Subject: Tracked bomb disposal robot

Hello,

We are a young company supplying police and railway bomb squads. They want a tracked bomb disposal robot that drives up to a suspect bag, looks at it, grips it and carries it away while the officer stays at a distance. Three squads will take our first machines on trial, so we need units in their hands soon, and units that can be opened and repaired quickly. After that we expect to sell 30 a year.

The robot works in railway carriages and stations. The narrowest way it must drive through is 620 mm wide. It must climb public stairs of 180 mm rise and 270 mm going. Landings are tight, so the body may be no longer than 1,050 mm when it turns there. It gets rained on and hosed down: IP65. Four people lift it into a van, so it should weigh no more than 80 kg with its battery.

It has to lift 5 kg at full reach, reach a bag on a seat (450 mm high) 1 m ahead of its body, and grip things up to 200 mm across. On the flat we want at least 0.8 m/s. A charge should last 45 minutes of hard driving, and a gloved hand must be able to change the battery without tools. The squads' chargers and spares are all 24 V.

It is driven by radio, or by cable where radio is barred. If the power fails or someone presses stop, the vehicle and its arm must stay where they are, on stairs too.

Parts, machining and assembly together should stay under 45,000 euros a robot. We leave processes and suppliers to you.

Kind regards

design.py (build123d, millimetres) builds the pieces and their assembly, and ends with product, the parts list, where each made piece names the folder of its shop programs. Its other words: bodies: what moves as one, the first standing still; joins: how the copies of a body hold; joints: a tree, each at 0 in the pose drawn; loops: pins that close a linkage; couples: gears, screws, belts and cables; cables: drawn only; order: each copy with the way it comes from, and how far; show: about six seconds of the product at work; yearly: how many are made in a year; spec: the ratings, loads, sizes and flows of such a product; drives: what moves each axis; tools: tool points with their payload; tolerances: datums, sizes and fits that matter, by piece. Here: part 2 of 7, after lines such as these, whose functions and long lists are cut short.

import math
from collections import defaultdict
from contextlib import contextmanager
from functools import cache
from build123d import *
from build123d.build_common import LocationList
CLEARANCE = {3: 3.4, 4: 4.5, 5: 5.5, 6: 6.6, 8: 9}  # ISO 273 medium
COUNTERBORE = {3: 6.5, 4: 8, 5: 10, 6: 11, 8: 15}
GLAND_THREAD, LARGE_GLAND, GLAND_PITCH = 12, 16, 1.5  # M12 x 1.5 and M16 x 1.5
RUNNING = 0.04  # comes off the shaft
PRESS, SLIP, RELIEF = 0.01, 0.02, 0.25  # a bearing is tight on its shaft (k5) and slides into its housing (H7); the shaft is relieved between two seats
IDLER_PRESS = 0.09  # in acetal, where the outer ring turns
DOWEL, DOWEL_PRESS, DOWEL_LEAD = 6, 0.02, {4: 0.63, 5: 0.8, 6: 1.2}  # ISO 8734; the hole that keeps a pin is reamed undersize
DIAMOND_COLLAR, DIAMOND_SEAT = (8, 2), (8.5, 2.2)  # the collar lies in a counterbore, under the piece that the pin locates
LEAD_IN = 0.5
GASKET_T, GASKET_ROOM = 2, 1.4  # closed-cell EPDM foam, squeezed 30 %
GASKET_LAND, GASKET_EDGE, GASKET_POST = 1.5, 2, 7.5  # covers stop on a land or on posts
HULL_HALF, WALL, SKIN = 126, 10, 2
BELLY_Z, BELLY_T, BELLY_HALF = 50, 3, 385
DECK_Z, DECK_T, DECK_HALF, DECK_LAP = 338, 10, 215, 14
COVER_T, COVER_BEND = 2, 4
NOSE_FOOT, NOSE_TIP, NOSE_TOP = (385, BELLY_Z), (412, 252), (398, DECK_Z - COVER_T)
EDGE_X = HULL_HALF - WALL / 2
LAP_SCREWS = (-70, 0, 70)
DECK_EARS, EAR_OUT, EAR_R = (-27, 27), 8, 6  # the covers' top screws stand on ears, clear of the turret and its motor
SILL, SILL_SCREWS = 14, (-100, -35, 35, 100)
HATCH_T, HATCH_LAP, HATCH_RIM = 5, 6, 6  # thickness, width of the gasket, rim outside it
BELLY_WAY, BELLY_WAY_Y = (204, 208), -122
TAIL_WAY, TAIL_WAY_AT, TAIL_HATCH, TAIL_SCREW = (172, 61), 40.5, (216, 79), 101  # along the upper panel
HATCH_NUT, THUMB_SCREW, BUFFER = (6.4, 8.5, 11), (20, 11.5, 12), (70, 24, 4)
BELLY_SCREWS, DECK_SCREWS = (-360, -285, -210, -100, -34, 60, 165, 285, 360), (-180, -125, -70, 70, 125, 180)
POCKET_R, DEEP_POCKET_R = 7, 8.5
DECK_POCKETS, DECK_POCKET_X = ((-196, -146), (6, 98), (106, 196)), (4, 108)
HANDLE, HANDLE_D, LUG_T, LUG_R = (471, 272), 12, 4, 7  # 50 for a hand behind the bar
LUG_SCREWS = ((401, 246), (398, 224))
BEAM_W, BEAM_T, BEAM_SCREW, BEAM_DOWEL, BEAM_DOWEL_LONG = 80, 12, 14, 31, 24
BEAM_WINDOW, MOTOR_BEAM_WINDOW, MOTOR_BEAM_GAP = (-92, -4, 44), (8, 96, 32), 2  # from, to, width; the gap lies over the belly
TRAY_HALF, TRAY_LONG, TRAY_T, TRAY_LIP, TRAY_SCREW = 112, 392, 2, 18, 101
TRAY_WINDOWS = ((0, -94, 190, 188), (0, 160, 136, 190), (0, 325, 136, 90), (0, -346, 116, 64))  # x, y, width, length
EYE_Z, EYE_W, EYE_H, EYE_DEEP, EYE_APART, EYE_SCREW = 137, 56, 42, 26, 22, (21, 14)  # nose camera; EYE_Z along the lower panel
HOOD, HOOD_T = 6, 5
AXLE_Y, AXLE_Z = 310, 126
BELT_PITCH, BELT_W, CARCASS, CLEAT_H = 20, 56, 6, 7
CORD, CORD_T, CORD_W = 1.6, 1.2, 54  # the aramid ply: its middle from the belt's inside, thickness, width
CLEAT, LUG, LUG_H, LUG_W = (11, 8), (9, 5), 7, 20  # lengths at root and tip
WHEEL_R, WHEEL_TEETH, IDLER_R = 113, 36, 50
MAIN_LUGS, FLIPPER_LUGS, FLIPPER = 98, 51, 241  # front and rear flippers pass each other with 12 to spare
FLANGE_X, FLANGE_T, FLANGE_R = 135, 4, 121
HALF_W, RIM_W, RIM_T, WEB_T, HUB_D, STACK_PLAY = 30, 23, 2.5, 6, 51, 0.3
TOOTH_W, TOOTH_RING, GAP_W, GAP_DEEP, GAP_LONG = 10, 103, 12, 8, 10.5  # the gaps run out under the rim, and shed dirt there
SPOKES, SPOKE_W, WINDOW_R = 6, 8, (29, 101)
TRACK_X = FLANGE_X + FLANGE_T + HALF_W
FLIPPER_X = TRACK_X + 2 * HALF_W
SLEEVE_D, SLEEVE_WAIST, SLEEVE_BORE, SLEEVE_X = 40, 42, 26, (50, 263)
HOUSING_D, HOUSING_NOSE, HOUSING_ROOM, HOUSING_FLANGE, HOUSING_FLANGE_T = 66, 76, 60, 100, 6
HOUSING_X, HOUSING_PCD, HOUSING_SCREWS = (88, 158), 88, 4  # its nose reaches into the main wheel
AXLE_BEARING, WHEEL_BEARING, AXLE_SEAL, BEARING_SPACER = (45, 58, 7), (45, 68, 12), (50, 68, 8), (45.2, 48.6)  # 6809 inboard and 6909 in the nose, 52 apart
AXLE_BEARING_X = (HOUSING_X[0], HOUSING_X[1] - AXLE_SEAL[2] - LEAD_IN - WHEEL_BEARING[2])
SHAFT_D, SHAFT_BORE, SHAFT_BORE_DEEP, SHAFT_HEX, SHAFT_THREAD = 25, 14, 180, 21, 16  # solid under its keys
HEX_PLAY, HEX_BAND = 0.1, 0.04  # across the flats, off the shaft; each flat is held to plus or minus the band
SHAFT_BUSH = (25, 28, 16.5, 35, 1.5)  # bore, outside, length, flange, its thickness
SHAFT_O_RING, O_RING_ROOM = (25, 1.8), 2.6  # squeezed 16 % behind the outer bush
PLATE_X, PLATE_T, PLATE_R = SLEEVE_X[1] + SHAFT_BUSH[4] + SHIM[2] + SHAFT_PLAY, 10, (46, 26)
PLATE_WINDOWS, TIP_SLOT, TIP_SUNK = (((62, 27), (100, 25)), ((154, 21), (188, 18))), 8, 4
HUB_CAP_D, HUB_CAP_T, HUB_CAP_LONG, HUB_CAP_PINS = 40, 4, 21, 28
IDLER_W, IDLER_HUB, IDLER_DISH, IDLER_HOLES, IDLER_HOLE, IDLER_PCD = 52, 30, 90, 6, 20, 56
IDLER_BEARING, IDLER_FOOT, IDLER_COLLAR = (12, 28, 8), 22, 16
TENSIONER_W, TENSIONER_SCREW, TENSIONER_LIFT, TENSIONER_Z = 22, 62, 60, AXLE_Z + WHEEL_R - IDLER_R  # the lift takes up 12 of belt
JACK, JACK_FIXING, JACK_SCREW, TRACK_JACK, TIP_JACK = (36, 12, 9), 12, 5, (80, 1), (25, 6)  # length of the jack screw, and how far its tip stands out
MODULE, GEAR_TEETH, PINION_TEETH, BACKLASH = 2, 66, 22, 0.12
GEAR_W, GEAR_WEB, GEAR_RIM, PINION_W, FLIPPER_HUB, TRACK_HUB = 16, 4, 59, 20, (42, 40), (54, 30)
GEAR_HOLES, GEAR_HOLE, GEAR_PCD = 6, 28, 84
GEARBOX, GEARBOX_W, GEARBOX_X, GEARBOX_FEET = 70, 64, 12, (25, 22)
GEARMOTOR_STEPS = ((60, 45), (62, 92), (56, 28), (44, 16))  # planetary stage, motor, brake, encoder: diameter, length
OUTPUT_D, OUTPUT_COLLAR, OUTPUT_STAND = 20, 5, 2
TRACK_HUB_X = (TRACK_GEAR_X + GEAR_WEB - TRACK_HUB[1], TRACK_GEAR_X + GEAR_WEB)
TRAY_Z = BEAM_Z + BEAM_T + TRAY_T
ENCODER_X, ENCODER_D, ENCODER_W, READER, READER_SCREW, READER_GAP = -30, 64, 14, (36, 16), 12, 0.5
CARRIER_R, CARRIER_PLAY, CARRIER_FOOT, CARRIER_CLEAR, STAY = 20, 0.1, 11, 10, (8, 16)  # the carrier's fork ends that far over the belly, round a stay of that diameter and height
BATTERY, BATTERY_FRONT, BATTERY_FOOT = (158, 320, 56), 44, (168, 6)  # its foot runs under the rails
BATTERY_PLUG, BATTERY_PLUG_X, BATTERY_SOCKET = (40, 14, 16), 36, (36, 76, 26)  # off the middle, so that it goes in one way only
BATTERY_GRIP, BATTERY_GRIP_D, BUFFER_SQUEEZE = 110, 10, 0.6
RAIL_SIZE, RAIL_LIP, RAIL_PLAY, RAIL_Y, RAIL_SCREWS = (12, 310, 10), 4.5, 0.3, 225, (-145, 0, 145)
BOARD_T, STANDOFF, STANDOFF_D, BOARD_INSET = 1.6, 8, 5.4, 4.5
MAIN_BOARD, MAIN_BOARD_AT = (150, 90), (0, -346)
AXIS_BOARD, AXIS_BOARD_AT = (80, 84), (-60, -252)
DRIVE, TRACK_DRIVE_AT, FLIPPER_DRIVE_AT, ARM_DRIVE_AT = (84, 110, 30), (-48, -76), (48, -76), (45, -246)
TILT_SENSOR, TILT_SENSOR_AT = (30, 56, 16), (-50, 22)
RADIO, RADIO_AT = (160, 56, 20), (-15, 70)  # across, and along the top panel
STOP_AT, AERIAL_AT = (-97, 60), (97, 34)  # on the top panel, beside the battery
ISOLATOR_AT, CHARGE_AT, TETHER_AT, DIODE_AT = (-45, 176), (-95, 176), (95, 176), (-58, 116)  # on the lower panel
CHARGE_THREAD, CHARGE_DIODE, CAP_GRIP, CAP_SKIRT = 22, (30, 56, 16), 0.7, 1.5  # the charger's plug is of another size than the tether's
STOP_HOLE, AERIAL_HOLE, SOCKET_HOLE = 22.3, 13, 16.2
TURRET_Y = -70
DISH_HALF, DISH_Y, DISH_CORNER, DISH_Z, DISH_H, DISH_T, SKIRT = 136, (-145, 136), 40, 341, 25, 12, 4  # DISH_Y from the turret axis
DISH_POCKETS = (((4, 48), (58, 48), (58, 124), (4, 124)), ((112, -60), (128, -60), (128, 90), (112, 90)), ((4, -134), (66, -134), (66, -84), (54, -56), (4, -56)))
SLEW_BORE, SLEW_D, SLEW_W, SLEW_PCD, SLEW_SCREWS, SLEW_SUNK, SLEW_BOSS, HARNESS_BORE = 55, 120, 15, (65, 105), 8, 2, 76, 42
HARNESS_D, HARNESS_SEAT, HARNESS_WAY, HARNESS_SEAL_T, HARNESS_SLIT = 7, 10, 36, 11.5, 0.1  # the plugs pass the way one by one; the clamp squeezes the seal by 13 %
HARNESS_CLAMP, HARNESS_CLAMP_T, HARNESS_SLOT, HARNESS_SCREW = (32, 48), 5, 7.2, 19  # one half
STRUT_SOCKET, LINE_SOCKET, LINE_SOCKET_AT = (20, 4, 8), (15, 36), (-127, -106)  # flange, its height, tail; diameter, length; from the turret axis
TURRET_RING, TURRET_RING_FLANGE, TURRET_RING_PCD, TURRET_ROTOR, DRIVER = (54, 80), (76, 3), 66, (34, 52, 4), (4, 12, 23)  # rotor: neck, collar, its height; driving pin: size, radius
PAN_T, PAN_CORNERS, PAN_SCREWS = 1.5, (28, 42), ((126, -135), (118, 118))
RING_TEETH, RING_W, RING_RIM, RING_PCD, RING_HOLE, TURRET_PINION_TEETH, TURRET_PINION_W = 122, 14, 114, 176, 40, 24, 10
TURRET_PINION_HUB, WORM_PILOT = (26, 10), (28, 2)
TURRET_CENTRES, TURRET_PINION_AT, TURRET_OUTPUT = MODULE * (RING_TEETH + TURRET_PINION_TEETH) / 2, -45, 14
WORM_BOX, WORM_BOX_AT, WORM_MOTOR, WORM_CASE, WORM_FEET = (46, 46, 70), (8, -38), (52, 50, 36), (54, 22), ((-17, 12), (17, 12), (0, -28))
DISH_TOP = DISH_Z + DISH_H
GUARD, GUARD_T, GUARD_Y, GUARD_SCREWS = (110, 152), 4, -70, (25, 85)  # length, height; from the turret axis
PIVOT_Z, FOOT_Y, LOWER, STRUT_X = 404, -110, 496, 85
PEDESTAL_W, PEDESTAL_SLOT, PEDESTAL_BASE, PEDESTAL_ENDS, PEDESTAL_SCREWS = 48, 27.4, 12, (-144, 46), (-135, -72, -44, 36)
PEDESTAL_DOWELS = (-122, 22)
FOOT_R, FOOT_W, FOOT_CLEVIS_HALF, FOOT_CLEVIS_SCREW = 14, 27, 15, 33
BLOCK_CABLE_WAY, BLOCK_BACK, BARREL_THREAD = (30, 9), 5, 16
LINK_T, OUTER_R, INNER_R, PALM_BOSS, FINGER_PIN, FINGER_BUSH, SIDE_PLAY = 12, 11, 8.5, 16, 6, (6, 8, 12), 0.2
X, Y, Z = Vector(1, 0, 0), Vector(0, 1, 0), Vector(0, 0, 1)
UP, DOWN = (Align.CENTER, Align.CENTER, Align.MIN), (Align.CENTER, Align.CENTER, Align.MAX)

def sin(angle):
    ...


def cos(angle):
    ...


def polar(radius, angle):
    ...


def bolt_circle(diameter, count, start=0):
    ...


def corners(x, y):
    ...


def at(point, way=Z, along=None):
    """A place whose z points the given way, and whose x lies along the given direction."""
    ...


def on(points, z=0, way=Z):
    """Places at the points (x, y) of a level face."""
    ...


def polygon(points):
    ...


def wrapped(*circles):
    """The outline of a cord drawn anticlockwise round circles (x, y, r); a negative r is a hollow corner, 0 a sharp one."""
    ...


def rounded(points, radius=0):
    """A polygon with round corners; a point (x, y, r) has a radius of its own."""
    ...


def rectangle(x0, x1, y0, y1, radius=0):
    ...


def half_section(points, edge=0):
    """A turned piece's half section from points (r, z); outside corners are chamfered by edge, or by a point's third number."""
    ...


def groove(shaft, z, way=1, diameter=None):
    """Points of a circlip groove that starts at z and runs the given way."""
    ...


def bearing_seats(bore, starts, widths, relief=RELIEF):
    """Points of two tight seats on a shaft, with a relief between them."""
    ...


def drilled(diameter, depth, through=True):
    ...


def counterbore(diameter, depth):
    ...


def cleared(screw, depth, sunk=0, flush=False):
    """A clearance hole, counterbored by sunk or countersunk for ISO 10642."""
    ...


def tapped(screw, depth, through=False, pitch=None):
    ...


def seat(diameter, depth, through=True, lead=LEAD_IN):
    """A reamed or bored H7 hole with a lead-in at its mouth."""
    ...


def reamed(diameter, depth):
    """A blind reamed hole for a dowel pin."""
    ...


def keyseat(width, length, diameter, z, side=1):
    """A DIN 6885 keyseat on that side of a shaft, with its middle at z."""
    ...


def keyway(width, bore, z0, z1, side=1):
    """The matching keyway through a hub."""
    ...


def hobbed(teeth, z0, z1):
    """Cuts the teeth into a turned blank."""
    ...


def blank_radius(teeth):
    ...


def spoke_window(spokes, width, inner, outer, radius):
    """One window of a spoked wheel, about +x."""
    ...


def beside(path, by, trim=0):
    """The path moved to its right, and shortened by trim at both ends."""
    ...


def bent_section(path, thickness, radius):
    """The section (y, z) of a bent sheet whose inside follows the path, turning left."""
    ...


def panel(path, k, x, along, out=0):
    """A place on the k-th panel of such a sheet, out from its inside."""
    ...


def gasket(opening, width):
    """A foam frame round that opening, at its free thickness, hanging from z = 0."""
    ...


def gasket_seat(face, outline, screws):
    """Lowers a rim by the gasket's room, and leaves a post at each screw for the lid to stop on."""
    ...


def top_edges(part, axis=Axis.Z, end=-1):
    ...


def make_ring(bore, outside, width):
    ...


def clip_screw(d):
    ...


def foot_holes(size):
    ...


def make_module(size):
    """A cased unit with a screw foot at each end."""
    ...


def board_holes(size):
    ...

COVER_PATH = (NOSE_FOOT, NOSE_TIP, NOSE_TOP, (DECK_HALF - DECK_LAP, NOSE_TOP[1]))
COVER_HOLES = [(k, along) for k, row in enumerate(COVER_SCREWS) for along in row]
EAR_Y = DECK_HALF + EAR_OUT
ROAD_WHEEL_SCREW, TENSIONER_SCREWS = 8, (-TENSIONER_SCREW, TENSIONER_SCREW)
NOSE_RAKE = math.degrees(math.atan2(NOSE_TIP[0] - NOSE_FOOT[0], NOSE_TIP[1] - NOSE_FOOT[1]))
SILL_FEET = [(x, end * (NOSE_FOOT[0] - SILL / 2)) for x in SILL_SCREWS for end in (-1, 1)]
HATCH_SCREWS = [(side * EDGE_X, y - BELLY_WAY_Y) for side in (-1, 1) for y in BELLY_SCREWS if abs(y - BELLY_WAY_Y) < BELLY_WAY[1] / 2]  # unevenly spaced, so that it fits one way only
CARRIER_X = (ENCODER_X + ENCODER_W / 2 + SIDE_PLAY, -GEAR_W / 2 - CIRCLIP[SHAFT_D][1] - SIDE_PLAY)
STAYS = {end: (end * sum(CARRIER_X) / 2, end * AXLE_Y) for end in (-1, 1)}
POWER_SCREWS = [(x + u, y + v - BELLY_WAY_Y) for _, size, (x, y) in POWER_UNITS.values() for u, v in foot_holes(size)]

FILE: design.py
def panel_shape(size, beyond=0, radius=POCKET_R):
    """A rectangle of that size about the origin, with round corners, grown by beyond."""
    x, y = (side / 2 + beyond for side in size)
    return rectangle(-x, x, -y, y, radius + beyond)


def gasket_groove(way, radius=POCKET_R):
    """The groove for a hatch's gasket, sunk below z = 0."""
    extrude(Face(panel_shape(way, HATCH_LAP + 1, radius).outer_wire(), [panel_shape(way, -1, radius).outer_wire()]), GASKET_ROOM, -Z, mode=Mode.SUBTRACT)


@cache
def make_belly_plate():
    with BuildPart() as belly:
        extrude(rectangle(-HULL_HALF, HULL_HALF, -BELLY_HALF, BELLY_HALF, 2), BELLY_T, Z)
        extrude(Pos(0, BELLY_WAY_Y) * panel_shape(BELLY_WAY), BELLY_T, Z, mode=Mode.SUBTRACT)
        for screw, points in ((5, [(side * EDGE_X, y) for side in (-1, 1) for y in BELLY_SCREWS]), (4, [*STAYS.values(), *SILL_FEET])):
            with Locations(*on(points, BELLY_T)):
                cleared(screw, BELLY_T)
    return belly.part


@cache
def make_belly_hatch():
    """Its inside on z = 0; the drives stand on it and give it their heat, and it is let down with them for service."""
    half = BELLY_WAY[1] / 2 + HATCH_LAP + 1 + HATCH_RIM
    with BuildPart() as hatch:
        extrude(rectangle(-HULL_HALF, HULL_HALF, -half, half, 6), HATCH_T, -Z)
        gasket_groove(BELLY_WAY)
        with Locations(*HATCH_SCREWS):
            cleared(5, HATCH_T)
        with Locations(*POWER_SCREWS):
            tapped(4, HATCH_T, True)
    return hatch.part


@cache
def make_hatch_gasket():
    with BuildPart() as foam:
        gasket(panel_shape(BELLY_WAY), HATCH_LAP)
    return foam.part


TAIL_WAY_R, TAIL_SCREWS = 3, [(side * TAIL_SCREW, 0) for side in (-1, 1)]


@cache
def make_battery_hatch():
    """Its inside on z = 0; it shuts the tail, where the battery is drawn out."""
    with BuildPart() as hatch:
        extrude(panel_shape(TAIL_HATCH), HATCH_T, -Z)
        gasket_groove(TAIL_WAY, TAIL_WAY_R)
        with Locations(*TAIL_SCREWS):
            cleared(5, HATCH_T)
    return hatch.part


@cache
def make_tail_gasket():
    with BuildPart() as foam:
        gasket(panel_shape(TAIL_WAY, 0, TAIL_WAY_R), HATCH_LAP)
    return foam.part


@cache
def make_battery_buffer():
    """It presses on the battery's grip, and so keeps the plug home."""
    with BuildPart() as pad:
        extrude(panel_shape(BUFFER[:2], 0, 4), BUFFER[2], Z)
    return pad.part


SILL_HALF, SILL_ALONG = HULL_HALF - WALL - 0.1, (SILL + GASKET_LAND) / 2


@cache
def make_sill():
    """The foot of the cover lies on the x axis."""
    rake = Rot(X=-NOSE_RAKE)
    with BuildPart() as sill:
        extrude(Plane.YZ.offset(-SILL_HALF) * polygon([(-SILL, 0), (0, 0), (SILL * sin(NOSE_RAKE) / cos(NOSE_RAKE), SILL), (-SILL, SILL)]), 2 * SILL_HALF, X)
        with Locations(rake * Pos(0, 0, GASKET_LAND)):
            Box(2 * HULL_HALF, 2 * GASKET_ROOM, SILL, align=UP, mode=Mode.SUBTRACT)
        with Locations(*on([(x, -SILL / 2) for x in SILL_SCREWS], 0, -Z)):
            tapped(4, 8.5)
        with Locations(*[rake * at((x, -GASKET_ROOM, SILL_ALONG), Y) for x in LAP_SCREWS]):
            tapped(4, 8)
    return sill.part


MOTOR_X, BEAM_HALF = GEARBOX_X + GEARBOX_W / 2, HULL_HALF - WALL
BEAM_FEET = [(MOTOR_X + x, y) for y, x in corners(*GEARBOX_FEET)]
BEAM_PINS = [(MOTOR_X, side * GEARBOX_FEET[0]) for side in (-1, 1)]  # a dowel and a diamond pin


def beam_diamonds(sides):
    return on([(side * MOTOR_X, BEAM_PINS[1][1]) for side in sides], 0, -Z)


def cross_beam(windows, sides):
    """A beam that is dowelled between the hull's sides; gearmotors lie against z = 0, on those sides."""
    ends = lambda apart: [at((x, y, BEAM_T / 2), X * math.copysign(1, x)) for x, y in corners(BEAM_HALF, apart)]
    Box(2 * BEAM_HALF, BEAM_W, BEAM_T, align=UP)
    extrude([rectangle(x0, x1, -width / 2, width / 2, POCKET_R) for x0, x1, width in windows], BEAM_T, Z, mode=Mode.SUBTRACT)
    with Locations(*on([(side * x, y) for side in sides for x, y in BEAM_FEET], BEAM_T)):
        cleared(6, BEAM_T, 4)
    with Locations(*on([(side * x, y) for side in sides for x, y in BEAM_PINS], BEAM_T)):
        seat(DOWEL - DOWEL_PRESS, BEAM_T, lead=0.3)
    with Locations(*beam_diamonds(sides)):
        counterbore(*DIAMOND_SEAT)
    with Locations(*ends(BEAM_SCREW)):
        tapped(5, 12)
    with Locations(*ends(BEAM_DOWEL)):
        reamed(DOWEL - DOWEL_PRESS, 15)


@cache
def make_drive_beam():
    with BuildPart() as beam:
        cross_beam([BEAM_WINDOW], [1])
        with Locations(*on([(side * TRAY_SCREW, 0) for side in (-1, 1)], BEAM_T)):
            tapped(4, BEAM_T, True)
    return beam.part


@cache
def make_motor_beam():
    """It carries both track gearmotors, clear of the belly."""
    start, end, width = MOTOR_BEAM_WINDOW
    with BuildPart() as beam:
        cross_beam([(start, end, width), (-end, -start, width)], [-1, 1])
    return beam.part


@cache
def make_deck():
    """Its top on z = 0."""
    root = DECK_HALF + POCKET_R
    ears = [c for x in DECK_EARS[::-1] for c in ((x + EAR_R + POCKET_R, root, -POCKET_R), (x, EAR_Y, EAR_R), (x - EAR_R - POCKET_R, root, -POCKET_R))]
    edge = [(HULL_HALF, DECK_HALF, 0), *ears, (-HULL_HALF, DECK_HALF, 0)]
    lap = rectangle(-HULL_HALF, HULL_HALF, DECK_HALF - DECK_LAP + GASKET_LAND + 1, EAR_Y + EAR_R)
    with BuildPart() as deck:
        extrude(wrapped(*edge, *[(-x, -y, r) for x, y, r in edge]), DECK_T, -Z)
        chamfer(top_edges(deck, end=0), 1.2)
        with Locations((0, DECK_HALF, 0), (0, -DECK_HALF, 0)):
            Box(2 * HULL_HALF, 2 * (DECK_LAP + 0.3), COVER_T, align=DOWN, mode=Mode.SUBTRACT)
        for turn in (0, 180):
            gasket_seat(Pos(0, 0, -COVER_T) * Rot(Z=turn), lap, [(x, EAR_Y) for x in DECK_EARS])
        extrude([Pos(0, 0, -SKIN) * rectangle(*(side * x for x in DECK_POCKET_X), *span, POCKET_R) for side in (-1, 1) for span in DECK_POCKETS], DECK_T, -Z, mode=Mode.SUBTRACT)
        with Locations((0, TURRET_Y)):
            seat(SLEW_D, SLEW_SUNK, False)
            with Locations((0, 0, -SLEW_SUNK)):
                counterbore(SLEW_PCD[1] - 14, 1)
                with Locations(*on(bolt_circle(TURRET_RING_PCD, 4, 45), -1)):
                    tapped(4, DECK_T - SLEW_SUNK - 1, True)
                seat(SLEW_BORE, DECK_T - SLEW_SUNK, lead=0)
                with Locations(*bolt_circle(SLEW_PCD[1], SLEW_SCREWS)):
                    tapped(5, DECK_T - SLEW_SUNK, True)
            with Locations(*bolt_circle(RING_PCD, 4, 45)):
                tapped(6, DECK_T, True)
        with Locations(*[(side * EDGE_X, y) for side in (-1, 1) for y in DECK_SCREWS]):
            cleared(4, DECK_T, 4.4)
        with Locations(*on([(x, end * EAR_Y) for x in DECK_EARS for end in (-1, 1)], -COVER_T)):
            tapped(4, DECK_T - COVER_T, True)
    return deck.part


SILL_FIXINGS = [panel(COVER_PATH, 0, x, SILL_ALONG, COVER_T) for x in LAP_SCREWS]
EAR_FIXINGS = [panel(COVER_PATH, 2, x, NOSE_TOP[0] - EAR_Y, COVER_T) for x in DECK_EARS]
COVER_FIXINGS = [panel(COVER_PATH, k, side * EDGE_X, along, COVER_T) for k, along in COVER_HOLES for side in (-1, 1)] + SILL_FIXINGS + EAR_FIXINGS
EYE_PLACE, RADIO_PLACE = panel(COVER_PATH, 0, 0, EYE_Z, COVER_T), panel(COVER_PATH, 2, -RADIO_AT[0], RADIO_AT[1], COVER_T)
RADIO_SCREWS = [(side * (RADIO[0] / 2 - 7), 0) for side in (-1, 1)]
STOP_PLACE, AERIAL_PLACE = (panel(COVER_PATH, 2, *spot, COVER_T) for spot in (STOP_AT, AERIAL_AT))
ISOLATOR_PLACE, CHARGE_PLACE, TETHER_PLACE, DIODE_PLACE = (panel(COVER_PATH, 0, *spot, COVER_T) for spot in (ISOLATOR_AT, CHARGE_AT, TETHER_AT, DIODE_AT))
TAIL_PLACE = panel(COVER_PATH, 1, 0, TAIL_WAY_AT, COVER_T)


def cover():
    extrude(Pos(-HULL_HALF, 0, 0) * bent_section(COVER_PATH, COVER_T, COVER_BEND), 2 * HULL_HALF, X)
    with Locations(*COVER_FIXINGS):
        cleared(4, COVER_T)


@cache
def make_nose_cover():
    with BuildPart() as sheet:
        cover()
        with Locations(*[EYE_PLACE * Pos(*p) for p in corners(*EYE_SCREW)], *[RADIO_PLACE * Pos(*p) for p in RADIO_SCREWS]):
            cleared(4, COVER_T)
        with Locations(EYE_PLACE):
            drilled(EYE_APART + 8, COVER_T)
    return sheet.part


@cache
def make_tail_cover():
    with BuildPart() as sheet:
        cover()
        extrude(TAIL_PLACE * panel_shape(TAIL_WAY, 0, TAIL_WAY_R), COVER_T, -Plane(TAIL_PLACE).z_dir, mode=Mode.SUBTRACT)
        for diameter, places in ((STOP_HOLE, [STOP_PLACE, ISOLATOR_PLACE, CHARGE_PLACE]), (AERIAL_HOLE, [AERIAL_PLACE]), (SOCKET_HOLE, [TETHER_PLACE]), (HATCH_NUT[0], [TAIL_PLACE * Pos(*p) for p in TAIL_SCREWS])):
            with Locations(*places):
                drilled(diameter, COVER_T)
        with Locations(*[DIODE_PLACE * Pos(*p) for p in foot_holes(CHARGE_DIODE)]):
            cleared(4, COVER_T)
    return sheet.part


@cache
def make_cover_gasket():
    """Cut flat and stuck into the cover; it passes inside the screws of the hull's sides."""
    half, inner = HULL_HALF - GASKET_EDGE, HULL_HALF - WALL - 3
    sill = [tuple(panel(COVER_PATH, 0, 0, SILL, out).position)[1:] for out in (-SILL, SILL)]
    window = polygon([*sill, (2 * DECK_HALF, DECK_Z), (DECK_HALF, DECK_Z), (DECK_HALF, DECK_Z - DECK_T)])
    with BuildPart() as foam:
        extrude(Pos(-half, 0, 0) * bent_section(beside(COVER_PATH, -GASKET_T, GASKET_EDGE), GASKET_T, COVER_BEND - GASKET_T), 2 * half, X)
        extrude(Plane.YZ.offset(-inner) * window, 2 * inner, X, mode=Mode.SUBTRACT)
        for k, along in COVER_HOLES:
            face = panel(COVER_PATH, k, 0, along)
            notches = [face * wrapped((side * EDGE_X, 0, CLEARANCE[4] / 2), (side * HULL_HALF, 0, CLEARANCE[4] / 2)) for side in (-1, 1)]
            extrude(notches, GASKET_T, -Plane(face).z_dir, mode=Mode.SUBTRACT)
        with Locations(*SILL_FIXINGS):
            cleared(4, COVER_T + GASKET_T)
        with Locations(panel(COVER_PATH, 0, LAP_SCREWS[-1] / 2, 0)):
            Box(0.2, 3 * SILL, 3 * GASKET_T, mode=Mode.SUBTRACT)  # the ends are butted and glued at the foot
    return foam.part


EYES = [(side * EYE_APART / 2, 0) for side in (-1, 1)]


@cache
def make_nose_pod():
    with BuildPart() as pod:
        extrude(rectangle(-EYE_W / 2, EYE_W / 2, -EYE_H / 2, EYE_H / 2, 5), EYE_DEEP + HOOD, Z)
        extrude(Pos(0, 0, EYE_DEEP) * rectangle(-EYE_W, EYE_W, HOOD_T - EYE_H / 2, EYE_H), HOOD, Z, mode=Mode.SUBTRACT)
        extrude(wrapped(*[(x, y, 9.5) for x, y in EYES]), EYE_DEEP - 10, Z, mode=Mode.SUBTRACT)
        with Locations(*on(EYES, EYE_DEEP)):
            tapped(BARREL_THREAD, 10, True, GLAND_PITCH)
        with Locations(*on(corners(*EYE_SCREW), 0, -Z)):
            tapped(4, 10)
    return pod.part


@cache
def make_barrel():
    """A camera or lamp in an M16 x 1.5 barrel, its bezel on z = 0."""
    r = BARREL_THREAD / 2
    with BuildPart() as barrel:
        revolve(half_section([(0, -24), (r - 1, -24), (r - 1, -10), (r, -10), (r, 0), (r + 1.5, 0), (r + 1.5, 3), (r - 2, 3), (r - 2, 1.5), (0, 2.5)], 0.4), Axis.Z)
    return barrel.part


@cache
def make_handle_bar():
    with BuildPart() as bar:
        revolve(half_section([(0, -HULL_HALF), (HANDLE_D / 2, -HULL_HALF), (HANDLE_D / 2, HULL_HALF), (0, HULL_HALF)], LEAD_IN), Axis.Z)
        with Locations(at((0, 0, HULL_HALF)), at((0, 0, -HULL_HALF), -Z)):
            tapped(5, 12)
    return bar.part


@cache
def make_handle_lug():
    spots = [(y - HANDLE[0], z - HANDLE[1]) for y, z in LUG_SCREWS]
    with BuildPart() as lug:
        extrude(Pos(0, 0, -LUG_T / 2) * wrapped((0, 0, LUG_R + 1), *[(*p, LUG_R) for p in spots]), LUG_T, Z)
        for screw, points in ((5, [(0, 0)]), (4, spots)):
            with Locations(*on(points, LUG_T / 2)):
                cleared(screw, LUG_T)
    return lug.part


TRAY_UNITS = {"arm drive": ("Motor drive", DRIVE, ARM_DRIVE_AT), "tilt sensor": ("Tilt sensor", TILT_SENSOR, TILT_SENSOR_AT),  # these lie across the tray
              "battery socket": ("Battery socket", BATTERY_SOCKET, (BATTERY_PLUG_X, BATTERY_FRONT - BATTERY_SOCKET[0] / 2))}
TRAY_BOARDS = [("Main board", MAIN_BOARD, MAIN_BOARD_AT), ("Axis board", AXIS_BOARD, AXIS_BOARD_AT)]
UNIT_SCREWS = [(x + v, y + u) for _, size, (x, y) in TRAY_UNITS.values() for u, v in foot_holes(size)]
BOARD_POSTS = [(x + u, y + v) for _, size, (x, y) in TRAY_BOARDS for u, v in board_holes(size)]
RAIL_X = (BATTERY_FOOT[0] + RAIL_SIZE[0]) / 2 + RAIL_PLAY
RAIL_HOLES = [(side * RAIL_X, RAIL_Y + y) for side in (-1, 1) for y in RAIL_SCREWS]


@cache
def make_tray():
    """Its top on z = 0, its length along x."""
    half = TRAY_HALF - TRAY_T
    turned = lambda points: on([(y, -x) for x, y in points])
    with BuildPart() as tray:
        extrude(Pos(-TRAY_LONG, 0, 0) * bent_section(((-half, TRAY_LIP), (-half, 0), (half, 0), (half, TRAY_LIP)), TRAY_T, TRAY_T), 2 * TRAY_LONG, X)
        extrude([rectangle(y - length / 2, y + length / 2, x - width / 2, x + width / 2, POCKET_R) for x, y, width, length in TRAY_WINDOWS], TRAY_T, -Z, mode=Mode.SUBTRACT)
        with Locations(*turned(corners(TRAY_SCREW, AXLE_Y) + UNIT_SCREWS + RAIL_HOLES)):
            cleared(4, TRAY_T)
        with Locations(*turned(BOARD_POSTS)):
            drilled(STANDOFF_D, TRAY_T)
    return tray.part


@cache
def make_battery_rail():
    """Its lip stands toward -x, and holds the battery's foot down."""
    (wide, long, high), low = RAIL_SIZE, BATTERY_FOOT[1] + RAIL_PLAY
    with BuildPart() as rail:
        Box(wide, long, high, align=UP)
        extrude(Pos(0, 0, low) * polygon([(0, -long / 2), (0, long / 2), (-wide / 2, long / 2), (-wide / 2 - RAIL_LIP, long / 2 - 15), (-wide / 2 - RAIL_LIP, 15 - long / 2), (-wide / 2, -long / 2)]), high - low, Z)
        with Locations(*on([(0, y) for y in RAIL_SCREWS], high)):
            cleared(4, high)
    return rail.part


# ---- Running gear; pieces on an axle have the robot's x as their z

@cache
def make_axle_housing():
    (inner, outer), (first, second), face = HOUSING_X, AXLE_BEARING_X, HULL_HALF + HOUSING_FLANGE_T
    r, small, large, stop = (HOUSING_D - RUNNING) / 2, (AXLE_BEARING[1] + SLIP) / 2, (WHEEL_BEARING[1] + SLIP) / 2, first + AXLE_BEARING[2]
    with BuildPart() as housing:
        revolve(half_section([(small, inner), (r, inner), (r, HULL_HALF), (HOUSING_FLANGE / 2, HULL_HALF), (HOUSING_FLANGE / 2, face), (HOUSING_NOSE / 2, face), (HOUSING_NOSE / 2, outer), (large, outer), (large, second),
                              (HOUSING_ROOM / 2, second, 1), (HOUSING_ROOM / 2, stop + 4), (small - 1.5, stop + 4, 0), (small - 1.5, stop, 0), (small, stop)], LEAD_IN), Axis.Z)
        with Locations(*on(bolt_circle(HOUSING_PCD, HOUSING_SCREWS, 45), face)):
            cleared(5, HOUSING_FLANGE_T)
    return housing.part


def bearing_spacer(starts, width):
    """It stands between two inner rings, so that the shaft is pressed in without loading the balls."""
    disc(BEARING_SPACER[0], BEARING_SPACER[1] / 2, starts[1] - starts[0] - width, 0.2)


@cache
def make_axle_spacer():
    with BuildPart() as spacer:
        bearing_spacer(AXLE_BEARING_X, AXLE_BEARING[2])
    return spacer.part


HUB_START, HUB_END = TRACK_X - TOOTH_W, FLIPPER_X + HALF_W
BUSH_SEAT = SHAFT_BUSH[2] - SHAFT_BUSH[4] + O_RING_ROOM
GEAR_KEYS = [(8, TRACK_HUB[1] - 2, SLEEVE_D, sum(TRACK_HUB_X) / 2, side) for side in (-1, 1)]  # two shallow keys, as the sleeve is hollow
WHEEL_KEYS = [(6, 36, SLEEVE_D, HUB_START + 18.5), (6, 56, SLEEVE_D, FLIPPER_X - 1)]


@cache
def make_wheel_sleeve():
    (inner, outer), (bore, _, wide), r, land = SLEEVE_X, WHEEL_BEARING, (SLEEVE_D - RUNNING) / 2, AXLE_SEAL[0] / 2
    seats = bearing_seats(bore, AXLE_BEARING_X, (AXLE_BEARING[2], wide), (bore - SLEEVE_WAIST) / 2)
    bush_bore = lambda z, way: [(SLEEVE_BORE / 2, z + way * BUSH_SEAT, 0.2), (SHAFT_BUSH[1] / 2, z + way * BUSH_SEAT), (SHAFT_BUSH[1] / 2, z)]
    with BuildPart() as sleeve:
        revolve(half_section([*bush_bore(inner, 1), (r, inner), *groove(SLEEVE_D, TRACK_HUB_X[0], -1, 2 * r)[::-1], (r, TRACK_HUB_X[1]), ((bore + PRESS) / 2, TRACK_HUB_X[1]), *groove(bore, HOUSING_X[0], -1, bore + PRESS)[::-1],
                              *seats, (land, AXLE_BEARING_X[1] + wide), (land, HUB_START), (r, HUB_START), *groove(SLEEVE_D, HUB_END + STACK_PLAY, 1, 2 * r), (r, outer), *bush_bore(outer, -1)[::-1]], LEAD_IN), Axis.Z)
        for size in GEAR_KEYS + WHEEL_KEYS:
            keyseat(*size)
    return sleeve.part


def wheel_face(hub):
    """Web, spokes, the gaps for the track's lugs, and the keyway through a hub of that length."""
    root = WHEEL_R - GAP_DEEP
    gap = rounded([(root, -GAP_W / 2 + 1, 3.5), (WHEEL_R + 8, -GAP_W / 2 - 1.5, 0), (WHEEL_R + 8, GAP_W / 2 + 1.5, 0), (root, GAP_W / 2 - 1, 3.5)])
    extrude(Pos(0, 0, WEB_T) * Face(Wire.make_circle(TOOTH_RING), [Wire.make_circle(HUB_D / 2)]), HALF_W, Z, mode=Mode.SUBTRACT)
    extrude([Rot(Z=360 * (k + 0.5) / SPOKES) * spoke_window(SPOKES, SPOKE_W, *WINDOW_R, POCKET_R) for k in range(SPOKES)], WEB_T, Z, mode=Mode.SUBTRACT)
    extrude([Rot(Z=360 * k / WHEEL_TEETH) * gap for k in range(WHEEL_TEETH)], GAP_LONG, Z, mode=Mode.SUBTRACT)
    keyway(6, SLEEVE_D, 0, hub)


@cache
def make_wheel_half():
    """Two halves, face to face on z = 0, make a wheel with pockets for the track's lugs."""
    bore = SLEEVE_D / 2
    with BuildPart() as half:
        revolve(half_section([(bore, 0), (WHEEL_R, 0, 0), (WHEEL_R, RIM_W), (HUB_D / 2, RIM_W), (HUB_D / 2, HALF_W), (bore, HALF_W)], LEAD_IN), Axis.Z)
        extrude(Pos(0, 0, TOOTH_W) * Face(Wire.make_circle(WHEEL_R - RIM_T), [Wire.make_circle(HUB_D / 2)]), HALF_W, Z, mode=Mode.SUBTRACT)
        wheel_face(HALF_W)
    return half.part


@cache
def make_flanged_wheel_half():
    """The inner half of a main wheel, with its bright flange; dished, so that the axle housing reaches into it."""
    bore, back, inside = SLEEVE_D / 2, HALF_W + FLANGE_T, WHEEL_R - RIM_T
    with BuildPart() as half:
        revolve(half_section([(bore, 0), (WHEEL_R, 0, 0), (WHEEL_R, HALF_W), (FLANGE_R, HALF_W), (FLANGE_R, back), (inside, back), (inside, TOOTH_W), (bore, TOOTH_W)], LEAD_IN), Axis.Z)
        wheel_face(TOOTH_W)
    return half.part


def belt_band(centres, tip, inside, outside, width, mode=Mode.ADD):
    loop = lambda out: wrapped((0, 0, WHEEL_R + out), (centres, 0, tip + out)).outer_wire()
    extrude(Pos(0, 0, -BELT_W / 2) * Face(loop(outside), [loop(inside)]), width, Z, mode=mode)


def cord_ply(centres, tip, mode=Mode.ADD):
    """The endless ply stands on its edge in the mould, and fixes the belt's length."""
    belt_band(centres, tip, CORD - CORD_T / 2, CORD + CORD_T / 2, CORD_W, mode)

def track(centres, tip, count):
    """A belt round a wheel at the origin and one of radius tip on +x, with a cleat and a drive lug at each pitch."""
    big, small = WHEEL_R + CORD, tip + CORD
    open_by = math.degrees(math.asin((big - small) / centres))
    arc, run = math.radians(90 + open_by) * big, centres * cos(open_by)
    pitch = 2 * (arc + run + math.radians(90 - open_by) * small) / count

    def place(k):
        s, side = min(k, count - k) * pitch, 1 if k <= count / 2 else -1
        if s <= arc:
            facing = 180 - math.degrees(s / big)
            point = Vector(polar(WHEEL_R, facing))
        elif s <= arc + run:
            facing = 90 - open_by
            point = Vector(polar(WHEEL_R, facing)) + Vector(polar(s - arc, -open_by))
        else:
            facing = 90 - open_by - math.degrees((s - arc - run) / small)
            point = Vector(centres, 0) + Vector(polar(tip, facing))
        return Pos(point.X, side * point.Y) * Rot(Z=side * facing)

    tooth = lambda sizes, root, top: polygon([(root, -sizes[0] / 2), (top, -sizes[1] / 2), (top, sizes[1] / 2), (root, sizes[0] / 2)])
    belt_band(centres, tip, 0, CARCASS, BELT_W)
    extrude([Pos(0, 0, -BELT_W / 2) * place(k) * tooth(CLEAT, CARCASS - 1, CARCASS + CLEAT_H) for k in range(count)], BELT_W, Z)
    extrude([Pos(0, 0, -LUG_W / 2) * place(k) * tooth(LUG, 0.8, -LUG_H) for k in range(count)], LUG_W, Z)
    cord_ply(centres, tip, Mode.SUBTRACT)


@cache
def make_main_track():
    with BuildPart() as belt:
        track(2 * AXLE_Y, WHEEL_R, MAIN_LUGS)
    return belt.part


@cache
def make_flipper_track():
    with BuildPart() as belt:
        track(FLIPPER, IDLER_R, FLIPPER_LUGS)
    return belt.part


@cache
def make_main_cord():
    with BuildPart() as ply:
        cord_ply(2 * AXLE_Y, WHEEL_R)
    return ply.part


@cache
def make_flipper_cord():
    with BuildPart() as ply:
        cord_ply(FLIPPER, IDLER_R)
    return ply.part


@cache
def make_idler():
    (_, race, wide), half, hub, slot = IDLER_BEARING, IDLER_W / 2, IDLER_HUB / 2, LUG_W / 2 + 1
    fit = (race - IDLER_PRESS) / 2
    end = [(race / 2 - 2, hub - wide, 0), (fit, hub - wide), (fit, hub), (IDLER_DISH / 2 - 6, hub), (IDLER_DISH / 2, half), (IDLER_R, half, 1), (IDLER_R, slot, 0), (IDLER_R - GAP_DEEP, slot)]
    with BuildPart() as idler:
        revolve(half_section(end + [(p[0], -p[1], *p[2:]) for p in end[::-1]], LEAD_IN), Axis.Z)
        with Locations(*on(bolt_circle(IDLER_PCD, IDLER_HOLES), hub)):
            drilled(IDLER_HOLE, IDLER_HUB)
    return idler.part


def idler_axle(stand):
    """The idler's middle on z = 0, the foot stand below it; the cap seats on its end, and leaves the bearings free."""
    hub, r = IDLER_HUB / 2, (IDLER_BEARING[0] - RUNNING) / 2
    revolve(half_section([(0, -stand), (IDLER_FOOT / 2, -stand), (IDLER_FOOT / 2, -hub - 2), (IDLER_COLLAR / 2, -hub - 2), (IDLER_COLLAR / 2, -hub, 0.3), (r, -hub), (r, hub + SIDE_PLAY), (0, hub + SIDE_PLAY)], LEAD_IN), Axis.Z)
    with Locations(at((0, 0, -stand), -Z)):
        tapped(ROAD_WHEEL_SCREW, 14)
    with Locations((0, 0, hub + SIDE_PLAY)):
        tapped(6, 12)


@cache
def make_road_axle():
    with BuildPart() as axle:
        idler_axle(TRACK_X - HULL_HALF)
    return axle.part


@cache
def make_tip_axle():
    with BuildPart() as axle:
        idler_axle(PLATE_X - FLIPPER_X)
    return axle.part


@cache
def make_axle_cap():
    high = IDLER_HUB / 2 - SIDE_PLAY
    with BuildPart() as cap:
        revolve(half_section([(0, 0), (IDLER_COLLAR / 2, 0, 0.3), (IDLER_COLLAR / 2, 2), (IDLER_FOOT / 2, 2), (IDLER_FOOT / 2, high, 2), (0, high)], LEAD_IN), Axis.Z)
        with Locations((0, 0, high)):
            cleared(6, high, flush=True)
    return cap.part


def upright_slot(x, length, width):
    return wrapped((x, -length / 2, width / 2), (x, length / 2, width / 2))


TENSIONER_T = TRACK_X - HULL_HALF - (PLATE_X - FLIPPER_X)


@cache
def make_tensioner():
    half, thick = TENSIONER_W / 2, TENSIONER_T
    leg = [(TENSIONER_SCREW - half, -half), (TENSIONER_SCREW - half, -TENSIONER_LIFT - half), (TENSIONER_SCREW + half, -TENSIONER_LIFT - half), (TENSIONER_SCREW + half, half)]
    with BuildPart() as block:
        extrude(rounded(leg + [(-x, y) for x, y in leg[::-1]], POCKET_R), thick, Z)
        extrude([Pos(0, -TENSIONER_LIFT / 2) * upright_slot(x, TENSIONER_LIFT, CLEARANCE[6]) for x in TENSIONER_SCREWS], thick, Z, mode=Mode.SUBTRACT)
        with Locations(at((0, 0, 0), -Z)):
            cleared(ROAD_WHEEL_SCREW, thick, flush=True)
    return block.part


JACK_HOLES = [(side * JACK_FIXING, 0) for side in (-1, 1)]
JACK_AXIS = at((0, -JACK[1] / 2, JACK[2] / 2), -Y, X)


@cache
def make_jack_block():
    """Its screw pushes toward +y, and tightens a belt."""
    with BuildPart() as block:
        extrude(panel_shape(JACK[:2], 0, 2), JACK[2], Z)
        with Locations(*on(JACK_HOLES, JACK[2])):
            cleared(4, JACK[2], flush=True)
        with Locations(JACK_AXIS):
            tapped(JACK_SCREW, JACK[1], True)
    return block.part


def hexagon(across):
    return polygon(bolt_circle(across / cos(30), 6))


SHAFT_END = PLATE_X + PLATE_T - LEAD_IN
SHAFT_KEYS = [(8, 36, SHAFT_D, (FLIPPER_HUB[1] - GEAR_W) / 2, side) for side in (-1, 1)]
HEX_FLATS = [(*spot, end * (PLATE_X + PLATE_T / 2)) for end in (-1, 1) for spot in bolt_circle(SHAFT_HEX - HEX_PLAY, 6, 30)]
TIP_JACK_PLACE = at((FLIPPER - IDLER_FOOT / 2 - TIP_JACK[1] - JACK[1] / 2, 0, 0), -Z, Y)


@cache
def make_flipper_shaft():
    r, hub = (SHAFT_D - RUNNING) / 2, FLIPPER_HUB[1] - GEAR_W / 2
    with BuildPart() as shaft:
        revolve(half_section([(0, -SHAFT_END), (r, -SHAFT_END), *groove(SHAFT_D, -GEAR_W / 2, -1, 2 * r)[::-1], *groove(SHAFT_D, hub, 1, 2 * r), (r, SHAFT_END), (0, SHAFT_END)], 1), Axis.Z)
        for size in SHAFT_KEYS:
            keyseat(*size)
        for end in (-1, 1):
            extrude(Pos(0, 0, end * PLATE_X) * Face(Wire.make_circle(SHAFT_D), [hexagon(SHAFT_HEX - HEX_PLAY).outer_wire()]), PLATE_T, Z * end, mode=Mode.SUBTRACT)
            with Locations(at((0, 0, end * SHAFT_END), Z * end)):
                drilled(SHAFT_BORE, SHAFT_BORE_DEEP, False)
                tapped(SHAFT_THREAD, HUB_CAP_LONG + 4)
    return shaft.part


@cache
def make_flipper_plate():
    with BuildPart() as plate:
        extrude(wrapped((0, 0, PLATE_R[0]), (FLIPPER, 0, PLATE_R[1])), PLATE_T, Z)
        chamfer(top_edges(plate), 1)
        extrude([wrapped(*[(x, 0, r) for x, r in window]) for window in PLATE_WINDOWS], PLATE_T, Z, mode=Mode.SUBTRACT)
        for width, floor in ((CLEARANCE[ROAD_WHEEL_SCREW], 0), (COUNTERBORE[ROAD_WHEEL_SCREW], PLATE_T - TIP_SUNK)):
            extrude(Pos(FLIPPER, 0, floor) * Rot(Z=90) * upright_slot(0, TIP_SLOT, width), PLATE_T, Z, mode=Mode.SUBTRACT)
        extrude(hexagon(SHAFT_HEX), PLATE_T, Z, mode=Mode.SUBTRACT)
        with Locations(*[TIP_JACK_PLACE * Pos(*p) for p in JACK_HOLES]):
            tapped(4, PLATE_T, True)
    return plate.part


@cache
def make_hub_cap():
    r = SHAFT_THREAD / 2
    with BuildPart() as cap:
        revolve(half_section([(0, -HUB_CAP_LONG), (r, -HUB_CAP_LONG, 1.3), (r, -4, 0), (r - 1.5, -4), (r - 1.5, 0), (HUB_CAP_D / 2, 0, 0), (HUB_CAP_D / 2, HUB_CAP_T, 1.5), (0, HUB_CAP_T)]), Axis.Z)
        with Locations(*on(bolt_circle(HUB_CAP_PINS, 2), HUB_CAP_T)):
            drilled(4, HUB_CAP_T)
    return cap.part


# ---- Track and flipper drives

def web_holes():
    with Locations(*on(bolt_circle(GEAR_PCD, GEAR_HOLES, 30), GEAR_WEB)):
        drilled(GEAR_HOLE, GEAR_WEB)


def disc(bore, radius, width, edge=LEAD_IN):
    revolve(half_section([(bore / 2, 0), (radius, 0), (radius, width), (bore / 2, width)], edge), Axis.Z)


@cache
def make_track_gear():
    """Dished, so that the axle housing reaches into it."""
    (hub, long), bore, rim = TRACK_HUB, SLEEVE_D / 2, blank_radius(GEAR_TEETH)
    with BuildPart() as gear:
        revolve(half_section([(bore, GEAR_WEB - long), (hub / 2, GEAR_WEB - long), (hub / 2, 0), (rim, 0), (rim, GEAR_W), (GEAR_RIM, GEAR_W), (GEAR_RIM, GEAR_WEB), (bore, GEAR_WEB)], LEAD_IN), Axis.Z)
        web_holes()
        hobbed(GEAR_TEETH, 0, GEAR_W)
        for width, *_, side in GEAR_KEYS:
            keyway(width, SLEEVE_D, GEAR_WEB - long, GEAR_WEB, side)
    return gear.part


@cache
def make_flipper_gear():
    (hub, long), rim = FLIPPER_HUB, blank_radius(GEAR_TEETH)
    with BuildPart() as gear:
        revolve(half_section([(SHAFT_D / 2, 0), (rim, 0), (rim, GEAR_W), (hub / 2, GEAR_W), (hub / 2, long), (SHAFT_D / 2, long)], LEAD_IN), Axis.Z)
        extrude(Pos(0, 0, GEAR_WEB) * Face(Wire.make_circle(GEAR_RIM), [Wire.make_circle(hub / 2)]), GEAR_W, Z, mode=Mode.SUBTRACT)
        web_holes()
        hobbed(GEAR_TEETH, 0, GEAR_W)
        for width, *_, side in SHAFT_KEYS:
            keyway(width, SHAFT_D, 0, long, side)
    return gear.part


@cache
def make_drive_pinion():
    with BuildPart() as pinion:
        disc(OUTPUT_D, blank_radius(PINION_TEETH), PINION_W)
        hobbed(PINION_TEETH, 0, PINION_W)
        keyway(6, OUTPUT_D, 0, PINION_W)
    return pinion.part


GEARMOTOR_LONG = GEARBOX / 2 + sum(length for _, length in GEARMOTOR_STEPS)
GEARMOTOR_FEET = [at((x, side * GEARBOX / 2, z - GEARBOX_W / 2), Y * side) for x, z in corners(*GEARBOX_FEET) for side in (-1, 1)]


@cache
def make_gearmotor():
    """Right-angle gearmotor: its output face on z = 0, the motor along +x."""
    with BuildPart() as case:
        Box(GEARBOX, GEARBOX, GEARBOX_W, align=DOWN)
        chamfer(case.edges().filter_by(Axis.Z), 3)
        start = GEARBOX / 2
        for diameter, length in GEARMOTOR_STEPS:
            with Locations(at((start, 0, -GEARBOX_W / 2), X)):
                Cylinder(diameter / 2, length, align=UP)
            start += length
        counterbore(OUTPUT_D + OUTPUT_COLLAR + 0.1, 20)
        with Locations(*GEARMOTOR_FEET):
            tapped(6, 12)
        with Locations(*[at((x, side * GEARBOX / 2, -GEARBOX_W / 2), Y * side) for x in (-GEARBOX_FEET[0], GEARBOX_FEET[0]) for side in (-1, 1)]):
            reamed(DOWEL, 9)
    return case.part


def output_shaft(diameter, collar, seat_long, key):
    """A gearmotor's keyed shaft with a shoulder and a circlip groove; the gearbox face lies on z = 0."""
    r, big = (diameter - RUNNING) / 2, (diameter + OUTPUT_COLLAR) / 2
    revolve(half_section([(0, -19.9), (big, -19.9), (big, collar), (r, collar), *groove(diameter, collar + seat_long, 1, 2 * r), (r, collar + seat_long + 3), (0, collar + seat_long + 3)], 0.3), Axis.Z)
    keyseat(key, seat_long - 2, diameter, collar + seat_long / 2)


@cache
def make_gearmotor_shaft():
    with BuildPart() as shaft:
        output_shaft(OUTPUT_D, OUTPUT_STAND, PINION_W, 6)
    return shaft.part


READER_DOWN, CARRIER_T = ENCODER_D / 2 + READER_GAP + READER[1] / 2, CARRIER_X[1] - CARRIER_X[0]
READER_FEET = on([(-READER_SCREW, -READER_DOWN), (READER_SCREW, -READER_DOWN)])


@cache
def make_encoder_reader():
    """It hangs under the code ring, whose axis is z."""
    with BuildPart() as reader:
        with Locations((0, -READER_DOWN)):
            Box(*READER, ENCODER_W, align=DOWN)
        with Locations(*READER_FEET):
            tapped(4, 10)
    return reader.part


@cache
def make_reader_carrier():
    """It rides on the flipper shaft, and so keeps the reader's gap; its fork only stops it turning, and lets the belly give."""
    foot, slot = BELLY_Z + CARRIER_CLEAR - AXLE_Z, (STAY[0] + CARRIER_PLAY) / 2
    half = [(CARRIER_FOOT - 2, foot + 2, 2), (READER_SCREW, -READER_DOWN, READER[1] / 2)]
    with BuildPart() as carrier:
        extrude(wrapped(*half, (0, 0, CARRIER_R), *[(-x, y, r) for x, y, r in half[::-1]]), CARRIER_T, Z)
        extrude(Pos(0, foot) * upright_slot(0, 2 * STAY[1], 2 * slot), CARRIER_T, Z, mode=Mode.SUBTRACT)
        with Locations((0, 0, CARRIER_T)):
            seat(SHAFT_D + CARRIER_PLAY, CARRIER_T)
            with Locations(*READER_FEET):
                cleared(4, CARRIER_T, 4.4)
    return carrier.part


@cache
def make_stay():
    with BuildPart() as post:
        disc(4, STAY[0] / 2, STAY[1], 0.3)
    return post.part


BATTERY_GRIP_AT = (TAIL_PLACE * Pos(0, 0, BUFFER_SQUEEZE - BUFFER[2] - BATTERY_GRIP_D / 2)).position - Vector(0, BATTERY_FRONT, TRAY_Z)
PLUG_Z = (BATTERY_SOCKET[2] - BATTERY_PLUG[2]) / 2


@cache
def make_battery():
    """Its plug's root on y = 0, its grip at the far end."""
    (wide, long, high), (foot, low), (_, grip, grip_z), half = BATTERY, BATTERY_FOOT, BATTERY_GRIP_AT, BATTERY_GRIP / 2
    with BuildPart() as pack:
        extrude(rectangle(-wide / 2, wide / 2, 0, long, 6), high, Z)
        chamfer(top_edges(pack), 3)
        extrude(rectangle(-foot / 2, foot / 2, 0, long, 11), low, Z)
        with Locations((BATTERY_PLUG_X, -BATTERY_PLUG[1] / 2, PLUG_Z)):
            Box(*BATTERY_PLUG, align=UP)
        with Locations(*[at((side * half, long, grip_z), Y) for side in (-1, 1)]):
            Cylinder(BATTERY_GRIP_D / 2 - 1, grip - long, align=UP)
        with Locations(at((0, grip, grip_z), X)):
            Cylinder(BATTERY_GRIP_D / 2, BATTERY_GRIP + BATTERY_GRIP_D)
    return pack.part


@cache
def make_battery_socket():
    """It opens toward +x."""
    wide, deep, high = BATTERY_PLUG
    with BuildPart() as case:
        add(make_module(BATTERY_SOCKET))
        with Locations((BATTERY_SOCKET[0] / 2, 0, PLUG_Z + high / 2)):
            Box(2 * deep + 1, wide + 1, high + 1, mode=Mode.SUBTRACT)
    return case.part


@cache
def make_radio():
    with BuildPart() as radio:
        Box(*RADIO, align=DOWN)
        with Locations(*RADIO_SCREWS):
            tapped(4, 10)
    return radio.part


@cache
def make_stop_button():
    with BuildPart() as button:
        revolve(half_section([(0, -47), (10, -47), (10, -14), (11, -14), (11, 0), (14.75, 0), (14.75, 11), (8, 11), (8, 20), (20, 20), (20, 32), (14, 39), (0, 39)], 0.5), Axis.Z)
    return button.part


@cache
def make_isolator():
    with BuildPart() as switch:
        revolve(half_section([(0, -42), (10, -42), (10, -14), (11, -14), (11, 0), (17, 0), (17, 9), (0, 9)], 0.5), Axis.Z)
        Box(8, 30, 18, align=UP)
    return switch.part


@cache
def make_aerial():
    with BuildPart() as aerial:
        revolve(half_section([(0, -14), (6, -14), (6, 0), (10, 0), (10, 8), (7, 12), (7, 40), (5, 46), (4.5, 118), (3, 122), (0, 122)]), Axis.Z)
    return aerial.part


# ---- Turret; pieces that lie round the turret axis have it as their origin

TURRET_PINION = polar(TURRET_CENTRES, TURRET_PINION_AT)
SLEW_TOP = DECK_Z - SLEW_SUNK + SLEW_W
WORM_SCREWS = [(TURRET_PINION[0] + x, TURRET_PINION[1] + y) for x, y in WORM_FEET]
PEDESTAL_HOLES = [(side * STRUT_X, y - TURRET_Y) for side in (-1, 1) for y in PEDESTAL_SCREWS]
FOOT_CLEVIS_HOLES = [(side * FOOT_CLEVIS_SCREW, FOOT_Y - TURRET_Y) for side in (-1, 1)]
GUARD_HOLES = [at((-DISH_HALF, GUARD_Y + y, -DISH_T / 2), -X) for y in GUARD_SCREWS]
PEDESTAL_PINS = [(side * STRUT_X, y - TURRET_Y) for side in (-1, 1) for y in PEDESTAL_DOWELS]  # a dowel and a diamond pin for each
HARNESS_WAYS, HARNESS_SCREWS = bolt_circle(24, 6), corners(HARNESS_SCREW, HARNESS_SCREW)
LINE_CLIP = Pos(LINE_SOCKET_AT[0], LINE_SOCKET_AT[1] + LINE_SOCKET[1] / 2)
PAN_HOLES = [(side * x, y) for side in (-1, 1) for x, y in PAN_SCREWS]
SPIGOT_END, DRIVER_OUT = SLEW_TOP - DISH_TOP - 4, 5
DRIVER_PLACE = at((0, DRIVER[2], SPIGOT_END), -Z)


def dish_edge(inset):
    half, front, back = DISH_HALF - inset, DISH_Y[0] + inset, DISH_Y[1] - inset
    return rounded([(-half, front, 12 - inset), (half, front, 12 - inset), (half, back), (-half, back)], DISH_CORNER - inset)


@cache
def make_ring_gear():
    bore, rim = (SLEW_D + RUNNING) / 2, blank_radius(RING_TEETH)
    with BuildPart() as gear:
        revolve(half_section([(bore, 0), (rim, 0), (rim, RING_W), (RING_RIM, RING_W), (RING_RIM, GEAR_WEB), (bore, GEAR_WEB)], LEAD_IN), Axis.Z)
        with Locations(*on(bolt_circle(RING_PCD, 4, 45), GEAR_WEB)):
            cleared(6, GEAR_WEB)
        with Locations(*on([p for start in (-15, 15) for p in bolt_circle(RING_PCD, 4, start)], GEAR_WEB)):
            drilled(RING_HOLE, GEAR_WEB)
        hobbed(RING_TEETH, 0, RING_W)
    return gear.part


@cache
def make_slew_outer_ring():
    with BuildPart() as ring:
        add(make_ring(sum(SLEW_PCD) / 2 + 0.1, SLEW_D, SLEW_W))
        with Locations(*on(bolt_circle(SLEW_PCD[1], SLEW_SCREWS), SLEW_W)):
            cleared(5, SLEW_W, 5.4)
    return ring.part


SLEW_TAPS = on(bolt_circle(SLEW_PCD[0], SLEW_SCREWS, 22.5), SLEW_W)


@cache
def make_slew_inner_ring():
    with BuildPart() as ring:
        add(make_ring(SLEW_BORE, sum(SLEW_PCD) / 2, SLEW_W))
        with Locations(*SLEW_TAPS):
            tapped(5, SLEW_W, True)
    return ring.part


@cache
def make_turret_plate():
    """Its top on z = 0; the skirt covers ring gear and pinion."""
    boss = SLEW_TOP - DISH_TOP
    x, front, back, (near, far) = DISH_HALF - SKIRT, DISH_Y[0] + SKIRT, DISH_Y[1] - SKIRT, PAN_CORNERS
    room = [(x - near, front), (x, front + near), (x, back - far), (x - far, back)]
    with BuildPart() as dish:
        extrude(dish_edge(0), DISH_H, -Z)
        chamfer(top_edges(dish), 1)
        extrude(Pos(0, 0, PAN_T - DISH_H) * dish_edge(SKIRT), PAN_T, -Z, mode=Mode.SUBTRACT)
        extrude(Pos(0, 0, -DISH_T) * rounded(room + [(-x, y) for x, y in room[::-1]], POCKET_R), DISH_H, -Z, mode=Mode.SUBTRACT)
        extrude([Pos(0, 0, -SKIRT) * rounded([(side * x, y) for x, y in pocket], POCKET_R) for pocket in DISH_POCKETS for side in (-1, 1)], DISH_T, -Z, mode=Mode.SUBTRACT)
        Cylinder(SLEW_BOSS / 2, -boss, align=DOWN)
        Cylinder((SLEW_BORE - RUNNING) / 2, 4 - boss, align=DOWN)
        chamfer(dish.edges().filter_by(GeomType.CIRCLE).filter_by_position(Axis.Z, boss - 4.1, boss - 3.9), LEAD_IN)
        seat(HARNESS_BORE, HARNESS_SEAT, False)
        drilled(HARNESS_WAY, -SPIGOT_END)
        with Locations(*HARNESS_SCREWS):
            tapped(4, 8.5)
        with Locations(LINE_CLIP * clip_screw(LINE_SOCKET[0])):
            tapped(5, DISH_T, True)
        with Locations(DRIVER_PLACE):
            reamed(DRIVER[0] - DOWEL_PRESS, DRIVER[1] - DRIVER_OUT + 0.5)
        with Locations(*on(PAN_HOLES, PAN_T - DISH_H, -Z)):
            tapped(3, 7.5)
        with Locations(*PEDESTAL_PINS):
            seat(DOWEL - DOWEL_PRESS, DISH_T, lead=0.3)
        with Locations(*PEDESTAL_PINS[1::2]):
            counterbore(*DIAMOND_SEAT)
        with Locations(*bolt_circle(SLEW_PCD[0], SLEW_SCREWS, 22.5)):
            cleared(5, -boss, 5.4)
        with Locations(TURRET_PINION):
            seat(WORM_PILOT[0], DISH_T)
        with Locations(*on(WORM_SCREWS, -DISH_T, -Z)):
            cleared(5, DISH_T, 5.4)
        with Locations(*PEDESTAL_HOLES, *FOOT_CLEVIS_HOLES):
            tapped(6, DISH_T, True)
        with Locations(*GUARD_HOLES):
            tapped(5, 8, True)
    return dish.part


@cache
def make_harness_seal():
    """At its free thickness, standing on z = 0; each lead is laid in through a slit."""
    with BuildPart() as seal:
        Cylinder(HARNESS_BORE / 2, HARNESS_SEAL_T, align=UP)
        with Locations(*HARNESS_WAYS):
            Hole(HARNESS_D / 2)
        with PolarLocations(HARNESS_BORE / 2, len(HARNESS_WAYS)):
            Box(2 * HARNESS_D, HARNESS_SLIT, HARNESS_SEAL_T, align=UP, mode=Mode.SUBTRACT)
    return seal.part


@cache
def make_harness_clamp():
    """One of two halves, which are pushed over the leads from the sides."""
    (long, wide), r = HARNESS_CLAMP, HARNESS_SLOT / 2
    with BuildPart() as plate:
        extrude(rounded([(SIDE_PLAY, -wide / 2, 0), (long, -wide / 2), (long, wide / 2), (SIDE_PLAY, wide / 2, 0)], POCKET_R), HARNESS_CLAMP_T, Z)
        extrude([wrapped((0, y, r), (x, y, r)) for x, y in HARNESS_WAYS if x > 0], HARNESS_CLAMP_T, Z, mode=Mode.SUBTRACT)
        with Locations(*on([p for p in HARNESS_SCREWS if p[0] > 0], HARNESS_CLAMP_T)):
            cleared(4, HARNESS_CLAMP_T)
    return plate.part


@cache
def make_gear_pan():
    """It shuts the skirt from below, round the ring gear, against what the tracks throw up."""
    with BuildPart() as pan:
        extrude(dish_edge(SKIRT + 0.3), PAN_T, Z)
        with Locations((0, 0, PAN_T)):
            drilled(MODULE * (RING_TEETH + 3), PAN_T)
            with Locations(TURRET_PINION):
                drilled(TURRET_OUTPUT + 5, PAN_T)
            with Locations(*PAN_HOLES):
                cleared(3, PAN_T)
    return pan.part


ROTOR_TOP = DISH_TOP + SPIGOT_END - 1 - (DECK_Z - DECK_T)
